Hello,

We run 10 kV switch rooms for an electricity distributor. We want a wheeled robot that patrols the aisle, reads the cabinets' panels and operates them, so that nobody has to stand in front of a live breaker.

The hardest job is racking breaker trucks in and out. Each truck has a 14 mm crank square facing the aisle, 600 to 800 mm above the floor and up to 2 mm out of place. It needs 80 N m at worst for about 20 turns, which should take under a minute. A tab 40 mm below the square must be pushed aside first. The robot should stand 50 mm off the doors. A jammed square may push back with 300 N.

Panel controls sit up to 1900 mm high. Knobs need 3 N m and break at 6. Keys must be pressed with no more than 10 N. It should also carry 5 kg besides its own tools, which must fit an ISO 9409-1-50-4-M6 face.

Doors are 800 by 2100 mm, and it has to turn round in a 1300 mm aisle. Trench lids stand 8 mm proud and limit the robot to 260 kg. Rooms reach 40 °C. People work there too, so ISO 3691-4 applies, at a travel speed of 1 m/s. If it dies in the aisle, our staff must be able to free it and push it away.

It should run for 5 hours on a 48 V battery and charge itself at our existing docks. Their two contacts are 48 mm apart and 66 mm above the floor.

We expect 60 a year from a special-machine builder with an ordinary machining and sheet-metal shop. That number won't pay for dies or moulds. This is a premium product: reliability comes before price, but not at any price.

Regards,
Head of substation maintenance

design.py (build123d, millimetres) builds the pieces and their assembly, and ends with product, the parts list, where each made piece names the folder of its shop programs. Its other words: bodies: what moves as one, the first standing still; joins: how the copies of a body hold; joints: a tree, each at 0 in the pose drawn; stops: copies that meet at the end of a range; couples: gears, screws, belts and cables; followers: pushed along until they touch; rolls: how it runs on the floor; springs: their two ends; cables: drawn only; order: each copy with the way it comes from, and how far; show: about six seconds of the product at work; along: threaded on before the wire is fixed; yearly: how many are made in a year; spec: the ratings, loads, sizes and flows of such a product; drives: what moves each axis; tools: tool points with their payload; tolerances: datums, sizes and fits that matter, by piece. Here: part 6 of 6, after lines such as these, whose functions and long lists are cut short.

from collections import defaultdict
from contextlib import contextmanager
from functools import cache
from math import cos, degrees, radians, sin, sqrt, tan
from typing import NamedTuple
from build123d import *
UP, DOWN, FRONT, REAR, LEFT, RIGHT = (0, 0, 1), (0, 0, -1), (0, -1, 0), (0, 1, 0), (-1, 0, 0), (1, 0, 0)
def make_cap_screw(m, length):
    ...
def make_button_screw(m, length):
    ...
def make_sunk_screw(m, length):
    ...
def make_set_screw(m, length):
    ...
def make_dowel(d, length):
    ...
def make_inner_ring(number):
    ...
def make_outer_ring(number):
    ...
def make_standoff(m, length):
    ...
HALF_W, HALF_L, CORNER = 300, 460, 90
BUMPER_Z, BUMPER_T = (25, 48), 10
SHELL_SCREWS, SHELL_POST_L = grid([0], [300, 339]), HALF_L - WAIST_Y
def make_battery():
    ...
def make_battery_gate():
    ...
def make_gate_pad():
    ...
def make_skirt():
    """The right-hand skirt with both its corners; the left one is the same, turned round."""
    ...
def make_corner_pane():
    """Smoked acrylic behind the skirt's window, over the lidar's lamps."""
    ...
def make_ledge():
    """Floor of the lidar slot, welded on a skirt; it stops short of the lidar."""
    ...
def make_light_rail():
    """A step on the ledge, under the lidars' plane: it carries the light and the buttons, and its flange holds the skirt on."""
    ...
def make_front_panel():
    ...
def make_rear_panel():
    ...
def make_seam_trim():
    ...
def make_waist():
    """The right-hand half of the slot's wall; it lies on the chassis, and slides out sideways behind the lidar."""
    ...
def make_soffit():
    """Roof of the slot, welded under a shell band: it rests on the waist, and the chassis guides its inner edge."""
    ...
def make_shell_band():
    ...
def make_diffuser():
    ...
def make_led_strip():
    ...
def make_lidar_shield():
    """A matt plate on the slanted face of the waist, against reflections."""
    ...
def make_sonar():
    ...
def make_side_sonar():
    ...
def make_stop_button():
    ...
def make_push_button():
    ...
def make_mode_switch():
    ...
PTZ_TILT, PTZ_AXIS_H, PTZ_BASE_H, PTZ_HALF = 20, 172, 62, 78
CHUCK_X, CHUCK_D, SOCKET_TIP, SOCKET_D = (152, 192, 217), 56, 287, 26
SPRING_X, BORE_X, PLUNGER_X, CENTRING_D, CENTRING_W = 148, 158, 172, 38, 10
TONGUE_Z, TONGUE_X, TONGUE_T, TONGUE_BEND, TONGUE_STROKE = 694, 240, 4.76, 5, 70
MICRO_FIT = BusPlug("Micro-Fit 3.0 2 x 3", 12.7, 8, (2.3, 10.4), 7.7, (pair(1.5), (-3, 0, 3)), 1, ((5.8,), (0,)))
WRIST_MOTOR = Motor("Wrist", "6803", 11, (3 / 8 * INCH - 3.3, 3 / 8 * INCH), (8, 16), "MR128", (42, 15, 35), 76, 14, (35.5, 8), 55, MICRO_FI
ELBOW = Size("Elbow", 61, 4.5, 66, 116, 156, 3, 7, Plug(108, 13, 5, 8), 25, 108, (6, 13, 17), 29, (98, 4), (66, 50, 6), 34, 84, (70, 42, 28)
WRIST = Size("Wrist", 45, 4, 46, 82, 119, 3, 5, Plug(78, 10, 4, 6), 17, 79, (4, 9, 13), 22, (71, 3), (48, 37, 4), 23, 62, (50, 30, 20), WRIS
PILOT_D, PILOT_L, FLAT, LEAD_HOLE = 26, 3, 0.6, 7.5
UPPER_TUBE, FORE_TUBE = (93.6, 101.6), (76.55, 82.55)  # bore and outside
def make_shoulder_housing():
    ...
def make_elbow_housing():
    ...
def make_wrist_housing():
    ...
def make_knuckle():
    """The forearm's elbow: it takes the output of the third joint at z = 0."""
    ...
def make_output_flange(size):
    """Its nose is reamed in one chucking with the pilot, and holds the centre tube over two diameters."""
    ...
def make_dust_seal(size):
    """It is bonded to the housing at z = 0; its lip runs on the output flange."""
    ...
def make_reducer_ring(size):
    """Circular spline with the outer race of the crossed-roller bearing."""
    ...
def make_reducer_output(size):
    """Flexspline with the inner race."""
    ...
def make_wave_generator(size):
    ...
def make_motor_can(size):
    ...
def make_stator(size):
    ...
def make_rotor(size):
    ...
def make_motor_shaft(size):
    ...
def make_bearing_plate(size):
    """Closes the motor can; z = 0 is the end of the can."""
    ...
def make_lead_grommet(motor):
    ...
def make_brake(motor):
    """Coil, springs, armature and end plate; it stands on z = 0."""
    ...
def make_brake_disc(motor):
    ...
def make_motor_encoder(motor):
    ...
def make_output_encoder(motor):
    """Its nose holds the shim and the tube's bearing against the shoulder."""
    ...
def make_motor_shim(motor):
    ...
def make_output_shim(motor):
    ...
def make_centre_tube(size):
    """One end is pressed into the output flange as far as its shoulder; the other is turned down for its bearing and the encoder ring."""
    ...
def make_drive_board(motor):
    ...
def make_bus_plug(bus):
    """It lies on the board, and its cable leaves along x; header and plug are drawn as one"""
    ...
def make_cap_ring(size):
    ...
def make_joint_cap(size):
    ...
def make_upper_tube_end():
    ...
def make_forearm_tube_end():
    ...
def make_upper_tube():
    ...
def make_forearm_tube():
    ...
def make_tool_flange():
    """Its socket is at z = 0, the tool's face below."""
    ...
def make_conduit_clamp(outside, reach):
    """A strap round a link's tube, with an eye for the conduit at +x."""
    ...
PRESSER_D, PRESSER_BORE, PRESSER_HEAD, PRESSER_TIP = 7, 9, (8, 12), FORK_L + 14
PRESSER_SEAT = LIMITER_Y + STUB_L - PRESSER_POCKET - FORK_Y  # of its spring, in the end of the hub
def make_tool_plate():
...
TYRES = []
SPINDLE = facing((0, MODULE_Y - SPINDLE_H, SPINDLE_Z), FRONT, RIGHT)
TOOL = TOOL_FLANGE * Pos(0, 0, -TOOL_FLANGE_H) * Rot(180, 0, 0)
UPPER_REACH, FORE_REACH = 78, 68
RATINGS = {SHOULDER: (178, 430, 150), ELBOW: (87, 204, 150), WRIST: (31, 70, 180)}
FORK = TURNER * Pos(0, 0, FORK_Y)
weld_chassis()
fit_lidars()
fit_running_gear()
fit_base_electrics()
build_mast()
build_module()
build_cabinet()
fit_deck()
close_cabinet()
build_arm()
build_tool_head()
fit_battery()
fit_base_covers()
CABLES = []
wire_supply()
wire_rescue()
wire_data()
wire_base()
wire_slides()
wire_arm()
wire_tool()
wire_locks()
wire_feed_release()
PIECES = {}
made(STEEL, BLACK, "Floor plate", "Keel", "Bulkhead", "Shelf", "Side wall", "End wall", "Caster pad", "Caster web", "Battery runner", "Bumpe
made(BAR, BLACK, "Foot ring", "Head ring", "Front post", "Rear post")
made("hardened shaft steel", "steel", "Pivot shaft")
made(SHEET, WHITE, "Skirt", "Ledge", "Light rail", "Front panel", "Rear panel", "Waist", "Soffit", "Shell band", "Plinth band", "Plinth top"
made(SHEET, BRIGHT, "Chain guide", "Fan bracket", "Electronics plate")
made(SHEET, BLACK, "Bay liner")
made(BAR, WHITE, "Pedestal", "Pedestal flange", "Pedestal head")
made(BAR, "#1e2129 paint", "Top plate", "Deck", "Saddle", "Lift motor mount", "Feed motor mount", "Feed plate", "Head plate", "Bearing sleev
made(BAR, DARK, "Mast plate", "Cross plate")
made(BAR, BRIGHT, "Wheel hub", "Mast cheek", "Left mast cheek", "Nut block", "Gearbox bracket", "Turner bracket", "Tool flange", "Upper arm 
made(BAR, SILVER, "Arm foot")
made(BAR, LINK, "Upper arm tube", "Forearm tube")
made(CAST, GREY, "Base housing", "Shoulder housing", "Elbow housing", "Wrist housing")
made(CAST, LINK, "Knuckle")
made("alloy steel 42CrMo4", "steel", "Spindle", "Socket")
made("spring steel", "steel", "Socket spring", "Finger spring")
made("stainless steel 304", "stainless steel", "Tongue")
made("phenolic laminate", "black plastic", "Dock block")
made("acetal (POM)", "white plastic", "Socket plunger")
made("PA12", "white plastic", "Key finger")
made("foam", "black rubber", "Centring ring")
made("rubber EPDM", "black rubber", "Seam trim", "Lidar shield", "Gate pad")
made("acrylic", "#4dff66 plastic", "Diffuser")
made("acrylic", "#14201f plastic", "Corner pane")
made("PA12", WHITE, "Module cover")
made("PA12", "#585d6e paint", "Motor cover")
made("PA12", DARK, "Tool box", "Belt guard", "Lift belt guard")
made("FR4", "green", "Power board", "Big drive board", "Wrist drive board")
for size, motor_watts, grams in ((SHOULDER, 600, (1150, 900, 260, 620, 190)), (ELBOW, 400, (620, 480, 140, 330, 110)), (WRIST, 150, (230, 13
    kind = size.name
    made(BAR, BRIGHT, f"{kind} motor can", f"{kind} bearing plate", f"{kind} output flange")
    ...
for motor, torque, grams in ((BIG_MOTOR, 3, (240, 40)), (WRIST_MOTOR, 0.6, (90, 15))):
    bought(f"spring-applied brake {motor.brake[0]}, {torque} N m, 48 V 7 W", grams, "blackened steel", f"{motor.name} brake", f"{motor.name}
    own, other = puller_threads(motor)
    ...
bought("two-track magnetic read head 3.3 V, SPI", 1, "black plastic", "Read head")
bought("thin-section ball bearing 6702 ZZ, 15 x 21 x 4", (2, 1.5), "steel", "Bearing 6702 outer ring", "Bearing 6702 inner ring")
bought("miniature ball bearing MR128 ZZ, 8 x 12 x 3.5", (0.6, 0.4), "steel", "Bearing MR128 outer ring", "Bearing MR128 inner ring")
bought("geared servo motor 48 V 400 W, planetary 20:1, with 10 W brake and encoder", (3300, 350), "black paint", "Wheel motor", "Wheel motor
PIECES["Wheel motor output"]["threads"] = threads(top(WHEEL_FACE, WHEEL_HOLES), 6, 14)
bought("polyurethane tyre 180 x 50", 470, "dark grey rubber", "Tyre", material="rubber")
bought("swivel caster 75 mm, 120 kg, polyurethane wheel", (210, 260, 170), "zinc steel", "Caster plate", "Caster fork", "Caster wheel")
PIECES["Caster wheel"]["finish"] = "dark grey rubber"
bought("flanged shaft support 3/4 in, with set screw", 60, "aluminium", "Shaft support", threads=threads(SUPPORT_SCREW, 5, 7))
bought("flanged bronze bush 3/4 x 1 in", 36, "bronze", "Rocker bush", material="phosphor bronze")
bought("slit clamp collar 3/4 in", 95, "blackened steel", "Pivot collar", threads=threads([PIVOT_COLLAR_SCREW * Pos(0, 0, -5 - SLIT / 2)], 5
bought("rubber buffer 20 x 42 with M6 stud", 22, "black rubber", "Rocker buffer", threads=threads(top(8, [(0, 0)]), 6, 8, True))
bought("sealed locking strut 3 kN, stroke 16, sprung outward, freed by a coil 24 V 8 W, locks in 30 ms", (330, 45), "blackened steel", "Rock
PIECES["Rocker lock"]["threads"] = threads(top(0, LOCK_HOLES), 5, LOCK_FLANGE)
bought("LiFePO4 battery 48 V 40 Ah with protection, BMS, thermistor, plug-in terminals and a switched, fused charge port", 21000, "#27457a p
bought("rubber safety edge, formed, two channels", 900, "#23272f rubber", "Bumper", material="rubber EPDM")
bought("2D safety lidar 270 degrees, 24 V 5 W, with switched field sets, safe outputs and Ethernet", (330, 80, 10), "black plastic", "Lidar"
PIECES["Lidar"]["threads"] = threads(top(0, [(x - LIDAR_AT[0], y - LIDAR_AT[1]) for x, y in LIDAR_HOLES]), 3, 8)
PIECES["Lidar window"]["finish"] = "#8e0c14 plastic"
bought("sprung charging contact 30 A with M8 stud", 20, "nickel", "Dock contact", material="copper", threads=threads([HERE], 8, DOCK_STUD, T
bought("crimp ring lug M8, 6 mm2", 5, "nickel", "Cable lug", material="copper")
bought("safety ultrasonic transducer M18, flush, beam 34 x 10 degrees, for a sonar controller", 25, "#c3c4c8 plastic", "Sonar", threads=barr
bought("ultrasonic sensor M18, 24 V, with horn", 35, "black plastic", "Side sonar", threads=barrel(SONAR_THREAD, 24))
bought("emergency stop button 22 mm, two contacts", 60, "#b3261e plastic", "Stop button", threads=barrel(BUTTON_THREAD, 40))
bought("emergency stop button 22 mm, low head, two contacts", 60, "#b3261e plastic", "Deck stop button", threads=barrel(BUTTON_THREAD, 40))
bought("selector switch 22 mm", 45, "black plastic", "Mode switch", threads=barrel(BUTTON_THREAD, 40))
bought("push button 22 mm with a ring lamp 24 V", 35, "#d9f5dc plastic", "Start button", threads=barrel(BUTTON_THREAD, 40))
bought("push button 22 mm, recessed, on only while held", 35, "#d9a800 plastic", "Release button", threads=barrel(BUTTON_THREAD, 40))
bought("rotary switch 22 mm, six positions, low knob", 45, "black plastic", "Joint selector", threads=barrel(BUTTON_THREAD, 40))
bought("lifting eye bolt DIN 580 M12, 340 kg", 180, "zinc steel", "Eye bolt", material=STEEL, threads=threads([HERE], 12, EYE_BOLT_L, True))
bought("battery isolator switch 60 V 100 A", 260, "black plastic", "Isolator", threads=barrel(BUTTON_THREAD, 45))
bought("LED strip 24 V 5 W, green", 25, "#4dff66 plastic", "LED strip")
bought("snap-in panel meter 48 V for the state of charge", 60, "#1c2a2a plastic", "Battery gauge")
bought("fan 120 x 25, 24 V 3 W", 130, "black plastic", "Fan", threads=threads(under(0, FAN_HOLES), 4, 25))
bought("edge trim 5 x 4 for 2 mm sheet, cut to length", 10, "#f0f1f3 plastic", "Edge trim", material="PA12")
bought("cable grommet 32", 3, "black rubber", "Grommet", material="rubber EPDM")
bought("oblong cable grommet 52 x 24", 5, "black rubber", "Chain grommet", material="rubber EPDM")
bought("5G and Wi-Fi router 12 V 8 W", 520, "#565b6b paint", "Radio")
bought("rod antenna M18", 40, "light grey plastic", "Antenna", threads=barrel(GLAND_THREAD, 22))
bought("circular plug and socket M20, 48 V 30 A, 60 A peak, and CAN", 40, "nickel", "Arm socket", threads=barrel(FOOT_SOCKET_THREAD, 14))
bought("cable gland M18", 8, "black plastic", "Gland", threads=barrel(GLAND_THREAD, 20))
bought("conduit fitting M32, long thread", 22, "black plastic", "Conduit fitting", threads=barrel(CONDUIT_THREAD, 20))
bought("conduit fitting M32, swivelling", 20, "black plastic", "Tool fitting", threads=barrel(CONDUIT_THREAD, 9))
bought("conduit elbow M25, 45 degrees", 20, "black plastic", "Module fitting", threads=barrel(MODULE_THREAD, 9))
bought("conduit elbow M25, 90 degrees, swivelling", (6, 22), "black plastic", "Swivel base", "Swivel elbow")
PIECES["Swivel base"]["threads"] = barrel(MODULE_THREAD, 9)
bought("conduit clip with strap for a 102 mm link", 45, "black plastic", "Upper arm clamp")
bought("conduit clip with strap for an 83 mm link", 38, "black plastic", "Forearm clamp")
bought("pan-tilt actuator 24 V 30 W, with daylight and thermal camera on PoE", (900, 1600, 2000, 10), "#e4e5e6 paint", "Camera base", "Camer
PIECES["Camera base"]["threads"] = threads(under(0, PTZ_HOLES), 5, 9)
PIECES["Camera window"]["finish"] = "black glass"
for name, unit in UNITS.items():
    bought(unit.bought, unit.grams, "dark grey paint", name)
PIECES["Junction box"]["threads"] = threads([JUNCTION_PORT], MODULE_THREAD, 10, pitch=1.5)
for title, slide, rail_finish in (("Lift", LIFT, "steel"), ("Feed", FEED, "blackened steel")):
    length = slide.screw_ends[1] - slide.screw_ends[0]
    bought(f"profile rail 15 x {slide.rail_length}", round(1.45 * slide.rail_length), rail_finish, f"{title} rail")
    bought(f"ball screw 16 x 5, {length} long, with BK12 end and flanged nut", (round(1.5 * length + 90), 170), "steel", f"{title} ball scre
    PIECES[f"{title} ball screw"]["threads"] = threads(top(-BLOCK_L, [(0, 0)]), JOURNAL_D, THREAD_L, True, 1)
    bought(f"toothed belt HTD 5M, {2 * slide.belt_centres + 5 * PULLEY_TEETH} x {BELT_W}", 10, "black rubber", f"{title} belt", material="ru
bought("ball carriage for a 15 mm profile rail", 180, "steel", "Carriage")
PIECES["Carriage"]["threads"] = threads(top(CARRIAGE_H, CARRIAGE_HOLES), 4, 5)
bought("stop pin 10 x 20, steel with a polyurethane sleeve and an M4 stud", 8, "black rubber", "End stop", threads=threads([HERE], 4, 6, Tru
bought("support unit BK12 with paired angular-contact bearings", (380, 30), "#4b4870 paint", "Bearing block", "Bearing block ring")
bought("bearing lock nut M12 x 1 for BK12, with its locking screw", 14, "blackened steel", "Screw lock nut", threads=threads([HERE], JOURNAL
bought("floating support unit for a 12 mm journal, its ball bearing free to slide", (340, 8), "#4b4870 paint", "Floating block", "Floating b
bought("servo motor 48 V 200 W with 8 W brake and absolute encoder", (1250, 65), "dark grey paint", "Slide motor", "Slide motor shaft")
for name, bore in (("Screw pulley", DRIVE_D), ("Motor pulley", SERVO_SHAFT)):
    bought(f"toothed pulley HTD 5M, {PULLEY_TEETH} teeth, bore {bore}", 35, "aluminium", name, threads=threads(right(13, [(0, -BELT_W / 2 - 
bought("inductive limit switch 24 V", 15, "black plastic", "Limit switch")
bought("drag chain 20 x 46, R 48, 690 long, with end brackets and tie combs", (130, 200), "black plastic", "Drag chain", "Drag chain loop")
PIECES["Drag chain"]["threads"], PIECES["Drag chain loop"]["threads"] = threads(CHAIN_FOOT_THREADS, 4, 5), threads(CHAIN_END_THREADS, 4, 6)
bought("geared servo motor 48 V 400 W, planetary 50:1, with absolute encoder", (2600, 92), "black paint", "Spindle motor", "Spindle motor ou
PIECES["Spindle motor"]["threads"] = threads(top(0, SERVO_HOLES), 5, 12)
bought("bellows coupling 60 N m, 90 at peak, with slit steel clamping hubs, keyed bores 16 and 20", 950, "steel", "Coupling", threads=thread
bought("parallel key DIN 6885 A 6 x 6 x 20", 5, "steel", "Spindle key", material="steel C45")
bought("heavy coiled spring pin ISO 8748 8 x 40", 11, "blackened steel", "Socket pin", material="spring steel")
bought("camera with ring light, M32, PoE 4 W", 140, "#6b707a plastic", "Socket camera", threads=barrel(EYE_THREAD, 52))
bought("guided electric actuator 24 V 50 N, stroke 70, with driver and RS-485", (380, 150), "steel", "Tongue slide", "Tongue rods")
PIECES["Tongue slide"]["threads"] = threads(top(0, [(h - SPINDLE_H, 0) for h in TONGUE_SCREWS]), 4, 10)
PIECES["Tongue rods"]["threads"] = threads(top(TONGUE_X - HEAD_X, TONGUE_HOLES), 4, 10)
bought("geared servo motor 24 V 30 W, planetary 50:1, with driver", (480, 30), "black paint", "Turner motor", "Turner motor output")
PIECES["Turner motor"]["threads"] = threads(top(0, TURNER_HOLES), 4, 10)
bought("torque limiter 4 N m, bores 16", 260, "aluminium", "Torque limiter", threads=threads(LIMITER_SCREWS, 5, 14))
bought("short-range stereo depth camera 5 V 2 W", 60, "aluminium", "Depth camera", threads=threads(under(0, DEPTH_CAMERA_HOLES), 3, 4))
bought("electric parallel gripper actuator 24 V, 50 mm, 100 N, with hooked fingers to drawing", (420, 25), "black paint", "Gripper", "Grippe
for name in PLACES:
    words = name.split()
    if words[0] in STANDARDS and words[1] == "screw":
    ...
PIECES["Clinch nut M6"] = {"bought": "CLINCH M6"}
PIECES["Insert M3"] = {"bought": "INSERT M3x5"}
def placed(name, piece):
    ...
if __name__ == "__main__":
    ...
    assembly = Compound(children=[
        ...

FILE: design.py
        *placed("Cap screw M3x8", make_cap_screw(3, 8)),  # Cap screw M3x8
        PLACES["Shoulder housing"][0] * make_shoulder_housing(),  # Shoulder housing-1
        *placed("Countersunk screw M6x16", make_sunk_screw(6, 16)),  # Countersunk screw M6x16
        PLACES["Upper arm tube"][0] * make_upper_tube(),  # Upper arm tube-1
        *placed("Upper arm clamp", make_conduit_clamp(UPPER_TUBE[1], UPPER_REACH)),  # Upper arm clamp
        *placed("Upper arm tube end", make_upper_tube_end()),  # Upper arm tube end
        *placed("Dowel 4x8", make_dowel(4, 8)),  # Dowel 4x8
        *placed("Countersunk screw M5x16", make_sunk_screw(5, 16)),  # Countersunk screw M5x16
        PLACES["Elbow motor can"][0] * make_motor_can(ELBOW),  # Elbow motor can-1
        PLACES["Elbow stator"][0] * make_stator(ELBOW),  # Elbow stator-1
        PLACES["Elbow motor shaft"][0] * make_motor_shaft(ELBOW),  # Elbow motor shaft-1
        PLACES["Elbow rotor"][0] * make_rotor(ELBOW),  # Elbow rotor-1
        PLACES["Elbow bearing plate"][0] * make_bearing_plate(ELBOW),  # Elbow bearing plate-1
        PLACES["Elbow reducer ring"][0] * make_reducer_ring(ELBOW),  # Elbow reducer ring-1
        PLACES["Elbow reducer output"][0] * make_reducer_output(ELBOW),  # Elbow reducer output-1
        PLACES["Elbow wave generator"][0] * make_wave_generator(ELBOW),  # Elbow wave generator-1
        PLACES["Elbow housing"][0] * make_elbow_housing(),  # Elbow housing-1
        PLACES["Elbow dust seal"][0] * make_dust_seal(ELBOW),  # Elbow dust seal-1
        PLACES["Elbow output flange"][0] * make_output_flange(ELBOW),  # Elbow output flange-1
        PLACES["Elbow centre tube"][0] * make_centre_tube(ELBOW),  # Elbow centre tube-1
        *placed("Standoff M3x26", make_standoff(3, 26)),  # Standoff M3x26
        PLACES["Elbow cap"][0] * make_joint_cap(ELBOW),  # Elbow cap-1
        PLACES["Elbow cap ring"][0] * make_cap_ring(ELBOW),  # Elbow cap ring-1
        PLACES["Knuckle"][0] * make_knuckle(),  # Knuckle-1
        *placed("Countersunk screw M5x12", make_sunk_screw(5, 12)),  # Countersunk screw M5x12
        PLACES["Forearm tube"][0] * make_forearm_tube(),  # Forearm tube-1
        *placed("Forearm clamp", make_conduit_clamp(FORE_TUBE[1], FORE_REACH)),  # Forearm clamp
        *placed("Forearm tube end", make_forearm_tube_end()),  # Forearm tube end
        *placed("Countersunk screw M4x10", make_sunk_screw(4, 10)),  # Countersunk screw M4x10
        *placed("Wrist motor can", make_motor_can(WRIST)),  # Wrist motor can
        *placed("Wrist stator", make_stator(WRIST)),  # Wrist stator
        *placed("Bearing 6803 outer ring", make_outer_ring("6803")),  # Bearing 6803 outer ring
        *placed("Bearing 6803 inner ring", make_inner_ring("6803")),  # Bearing 6803 inner ring
        *placed("Wrist motor shaft", make_motor_shaft(WRIST)),  # Wrist motor shaft
        *placed("Wrist rotor", make_rotor(WRIST)),  # Wrist rotor
        *placed("Bearing MR128 outer ring", make_outer_ring("MR128")),  # Bearing MR128 outer ring
        *placed("Bearing MR128 inner ring", make_inner_ring("MR128")),  # Bearing MR128 inner ring
        *placed("Wrist bearing plate", make_bearing_plate(WRIST)),  # Wrist bearing plate
        *placed("Wrist lead grommet", make_lead_grommet(WRIST_MOTOR)),  # Wrist lead grommet
        *placed("Cap screw M3x12", make_cap_screw(3, 12)),  # Cap screw M3x12
        *placed("Wrist brake", make_brake(WRIST_MOTOR)),  # Wrist brake
        *placed("Wrist brake disc", make_brake_disc(WRIST_MOTOR)),  # Wrist brake disc

        *placed("Wrist motor encoder", make_motor_encoder(WRIST_MOTOR)),  # Wrist motor encoder
        *placed("Wrist motor shim", make_motor_shim(WRIST_MOTOR)),  # Wrist motor shim
        *placed("Wrist output shim", make_output_shim(WRIST_MOTOR)),  # Wrist output shim
        *placed("Wrist reducer ring", make_reducer_ring(WRIST)),  # Wrist reducer ring
        *placed("Wrist reducer output", make_reducer_output(WRIST)),  # Wrist reducer output
        *placed("Wrist wave generator", make_wave_generator(WRIST)),  # Wrist wave generator
        *placed("Wrist housing", make_wrist_housing()),  # Wrist housing
        *placed("Wrist dust seal", make_dust_seal(WRIST)),  # Wrist dust seal
        *placed("Wrist output flange", make_output_flange(WRIST)),  # Wrist output flange
        *placed("Wrist centre tube", make_centre_tube(WRIST)),  # Wrist centre tube
        *placed("Wrist output encoder", make_output_encoder(WRIST_MOTOR)),  # Wrist output encoder
        *placed("Wrist drive board", make_drive_board(WRIST_MOTOR)),  # Wrist drive board
        *placed("Wrist bus plug", make_bus_plug(MICRO_FIT)),  # Wrist bus plug
        *placed("Standoff M3x30", make_standoff(3, 30)),  # Standoff M3x30
        *placed("Standoff M3x17", make_standoff(3, 17)),  # Standoff M3x17
        *placed("Wrist cap", make_joint_cap(WRIST)),  # Wrist cap
        *placed("Wrist cap ring", make_cap_ring(WRIST)),  # Wrist cap ring
        PLACES["Tool flange"][0] * make_tool_flange(),  # Tool flange-1
        PLACES["Tool plate"][0] * make_tool_plate(),  # Tool plate-1
        PLACES["Turner bracket"][0] * make_turner_bracket(),  # Turner bracket-1
        PLACES["Turner motor"][0] * make_turner_motor(),  # Turner motor-1
        PLACES["Turner motor output"][0] * make_turner_motor_output(),  # Turner motor output-1
        PLACES["Turner sleeve"][0] * make_turner_sleeve(),  # Turner sleeve-1
        PLACES["Turner hub"][0] * make_turner_hub(),  # Turner hub-1
        PLACES["Torque limiter"][0] * make_torque_limiter(),  # Torque limiter-1
        PLACES["Knob fork"][0] * make_knob_fork(),  # Knob fork-1
        PLACES["Finger spring"][0] * make_finger_spring(),  # Finger spring-1
        PLACES["Key finger"][0] * make_key_finger(),  # Key finger-1
        *placed("Set screw M5x12", make_set_screw(5, 12)),  # Set screw M5x12
        PLACES["Tool box"][0] * make_tool_box(),  # Tool box-1
        *placed("Insert M3", make_insert()),  # Insert M3
        PLACES["Depth camera"][0] * make_depth_camera(),  # Depth camera-1
        *placed("Button screw M3x6", make_button_screw(3, 6)),  # Button screw M3x6
        PLACES["Tool fitting"][0] * make_tool_fitting(),  # Tool fitting-1
        *placed("Button screw M3x16", make_button_screw(3, 16)),  # Button screw M3x16
        *placed("Cap screw M6x12", make_cap_screw(6, 12)),  # Cap screw M6x12
        PLACES["Gripper"][0] * make_gripper(),  # Gripper-1
        *placed("Gripper finger", make_gripper_finger()),  # Gripper finger
        PLACES["Battery"][0] * make_battery(),  # Battery-1
        PLACES["Battery gate"][0] * make_battery_gate(),  # Battery gate-1
        *placed("Gate pad", make_gate_pad()),  # Gate pad
        *placed("Cap screw M5x10", make_cap_screw(5, 10)),  # Cap screw M5x10
        *placed("Standoff M4x90", make_standoff(4, SHELL_POST_L)),  # Standoff M4x90
        *placed("Shell band", make_shell_band()),  # Shell band
        *placed("Waist", make_waist()),  # Waist
        *placed("Soffit", make_soffit()),  # Soffit
        *placed("Diffuser", make_diffuser()),  # Diffuser
        *placed("LED strip", make_led_strip()),  # LED strip
        *placed("Lidar shield", make_lidar_shield()),  # Lidar shield
        *placed("Stop button", make_stop_button()),  # Stop button
        *placed("Start button", make_push_button()),  # Start button
        *placed("Mode switch", make_mode_switch()),  # Mode switch
        *placed("Skirt", make_skirt()),  # Skirt
        *placed("Corner pane", make_corner_pane()),  # Corner pane
        *placed("Ledge", make_ledge()),  # Ledge
        *placed("Light rail", make_light_rail()),  # Light rail
        *placed("Painted screw M4x10", make_button_screw(4, 10)),  # Painted screw M4x10
        *placed("Side sonar", make_side_sonar()),  # Side sonar
        PLACES["Front panel"][0] * make_front_panel(),  # Front panel-1
        *placed("Sonar", make_sonar()),  # Sonar
        *placed("Seam trim", make_seam_trim()),  # Seam trim
        PLACES["Rear panel"][0] * make_rear_panel(),  # Rear panel-1
    ])

product = {
    "name": "Switchgear room inspection and operating robot",
    "yearly": 60,
    "pieces": PIECES,
    "bodies": BODIES,
    "joins": JOINS,
    "joints": JOINTS,
    "stops": STOPS,
    "couples": COUPLES,
    "followers": FOLLOWERS,
    "drives": DRIVES,
    "rolls": {"along": FRONT, "wheels": TYRES},  # it also steers, by the difference of its two driven wheels
    "springs": [{"copy": "Socket spring-1", "from": ["spindle", point(SPINDLE, z=SPRING_X)], "to": ["plunger", point(SPINDLE, z=PLUNGER_X)]},
                {"copy": "Finger spring-1", "from": ["turner", point(FORK, z=PRESSER_SEAT)], "to": ["key finger", point(FORK, z=PRESSER_HEAD[0])]}],
    "tools": [{"on": "Tool flange-1", "at": point(TOOL), "payload_kg": 5}],
    "tolerances": {f"{size.name} output flange": {"datums": [[size.radius / 2, size.radius / 2, -size.gap], [PILOT_D / 2 - 0.02, 0, PILOT_L / 2 - size.gap]],
                                                  "features": [{"at": [*size.dowel[0], -size.gap - size.rim / 2], "size": "H7", "position": 0.03}]} for size in RATINGS},
    "cables": CABLES,
    "order": ORDER,
    "show": [
        {"move": {"roll": 400, "pan": 60}, "seconds": 1.5},
        {"move": {"lift": -130, "tongue": -TONGUE_STROKE, "tilt": -PTZ_TILT, "J2": -30, "J3": 45, "J4": 40}, "seconds": 1.5},
        {"move": {"feed": 180, "pan": 0, "J1": 70, "J2": -43, "J3": 31, "J4": 55, "J5": 28, "J6": 67}, "seconds": 2},
        {"move": {"spindle": 720, "turner": 90, "finger 1": 15, "finger 2": 15}, "seconds": 2, "steady": True},
        {"move": {"feed": 0, "J1": 0, "J2": -30, "J3": 45, "J4": 40, "J5": 0, "J6": 0}, "seconds": 1.5},
        {"move": {"lift": 0, "tongue": 0, "J2": 0, "J3": 0, "J4": 0}, "seconds": 1.5},
    ],
    "spec": {"grams": 230000, "size": [2 * (HALF_L + BUMPER_T), None, None], "volts": 48, "run_hours": 5,
             "loads": [{"joint": "spindle", "newton_metres": 80}, {"on": "Socket-1", "newtons": 300, "way": LEFT, "at": point(SPINDLE, z=SOCKET_TIP)}]},
}
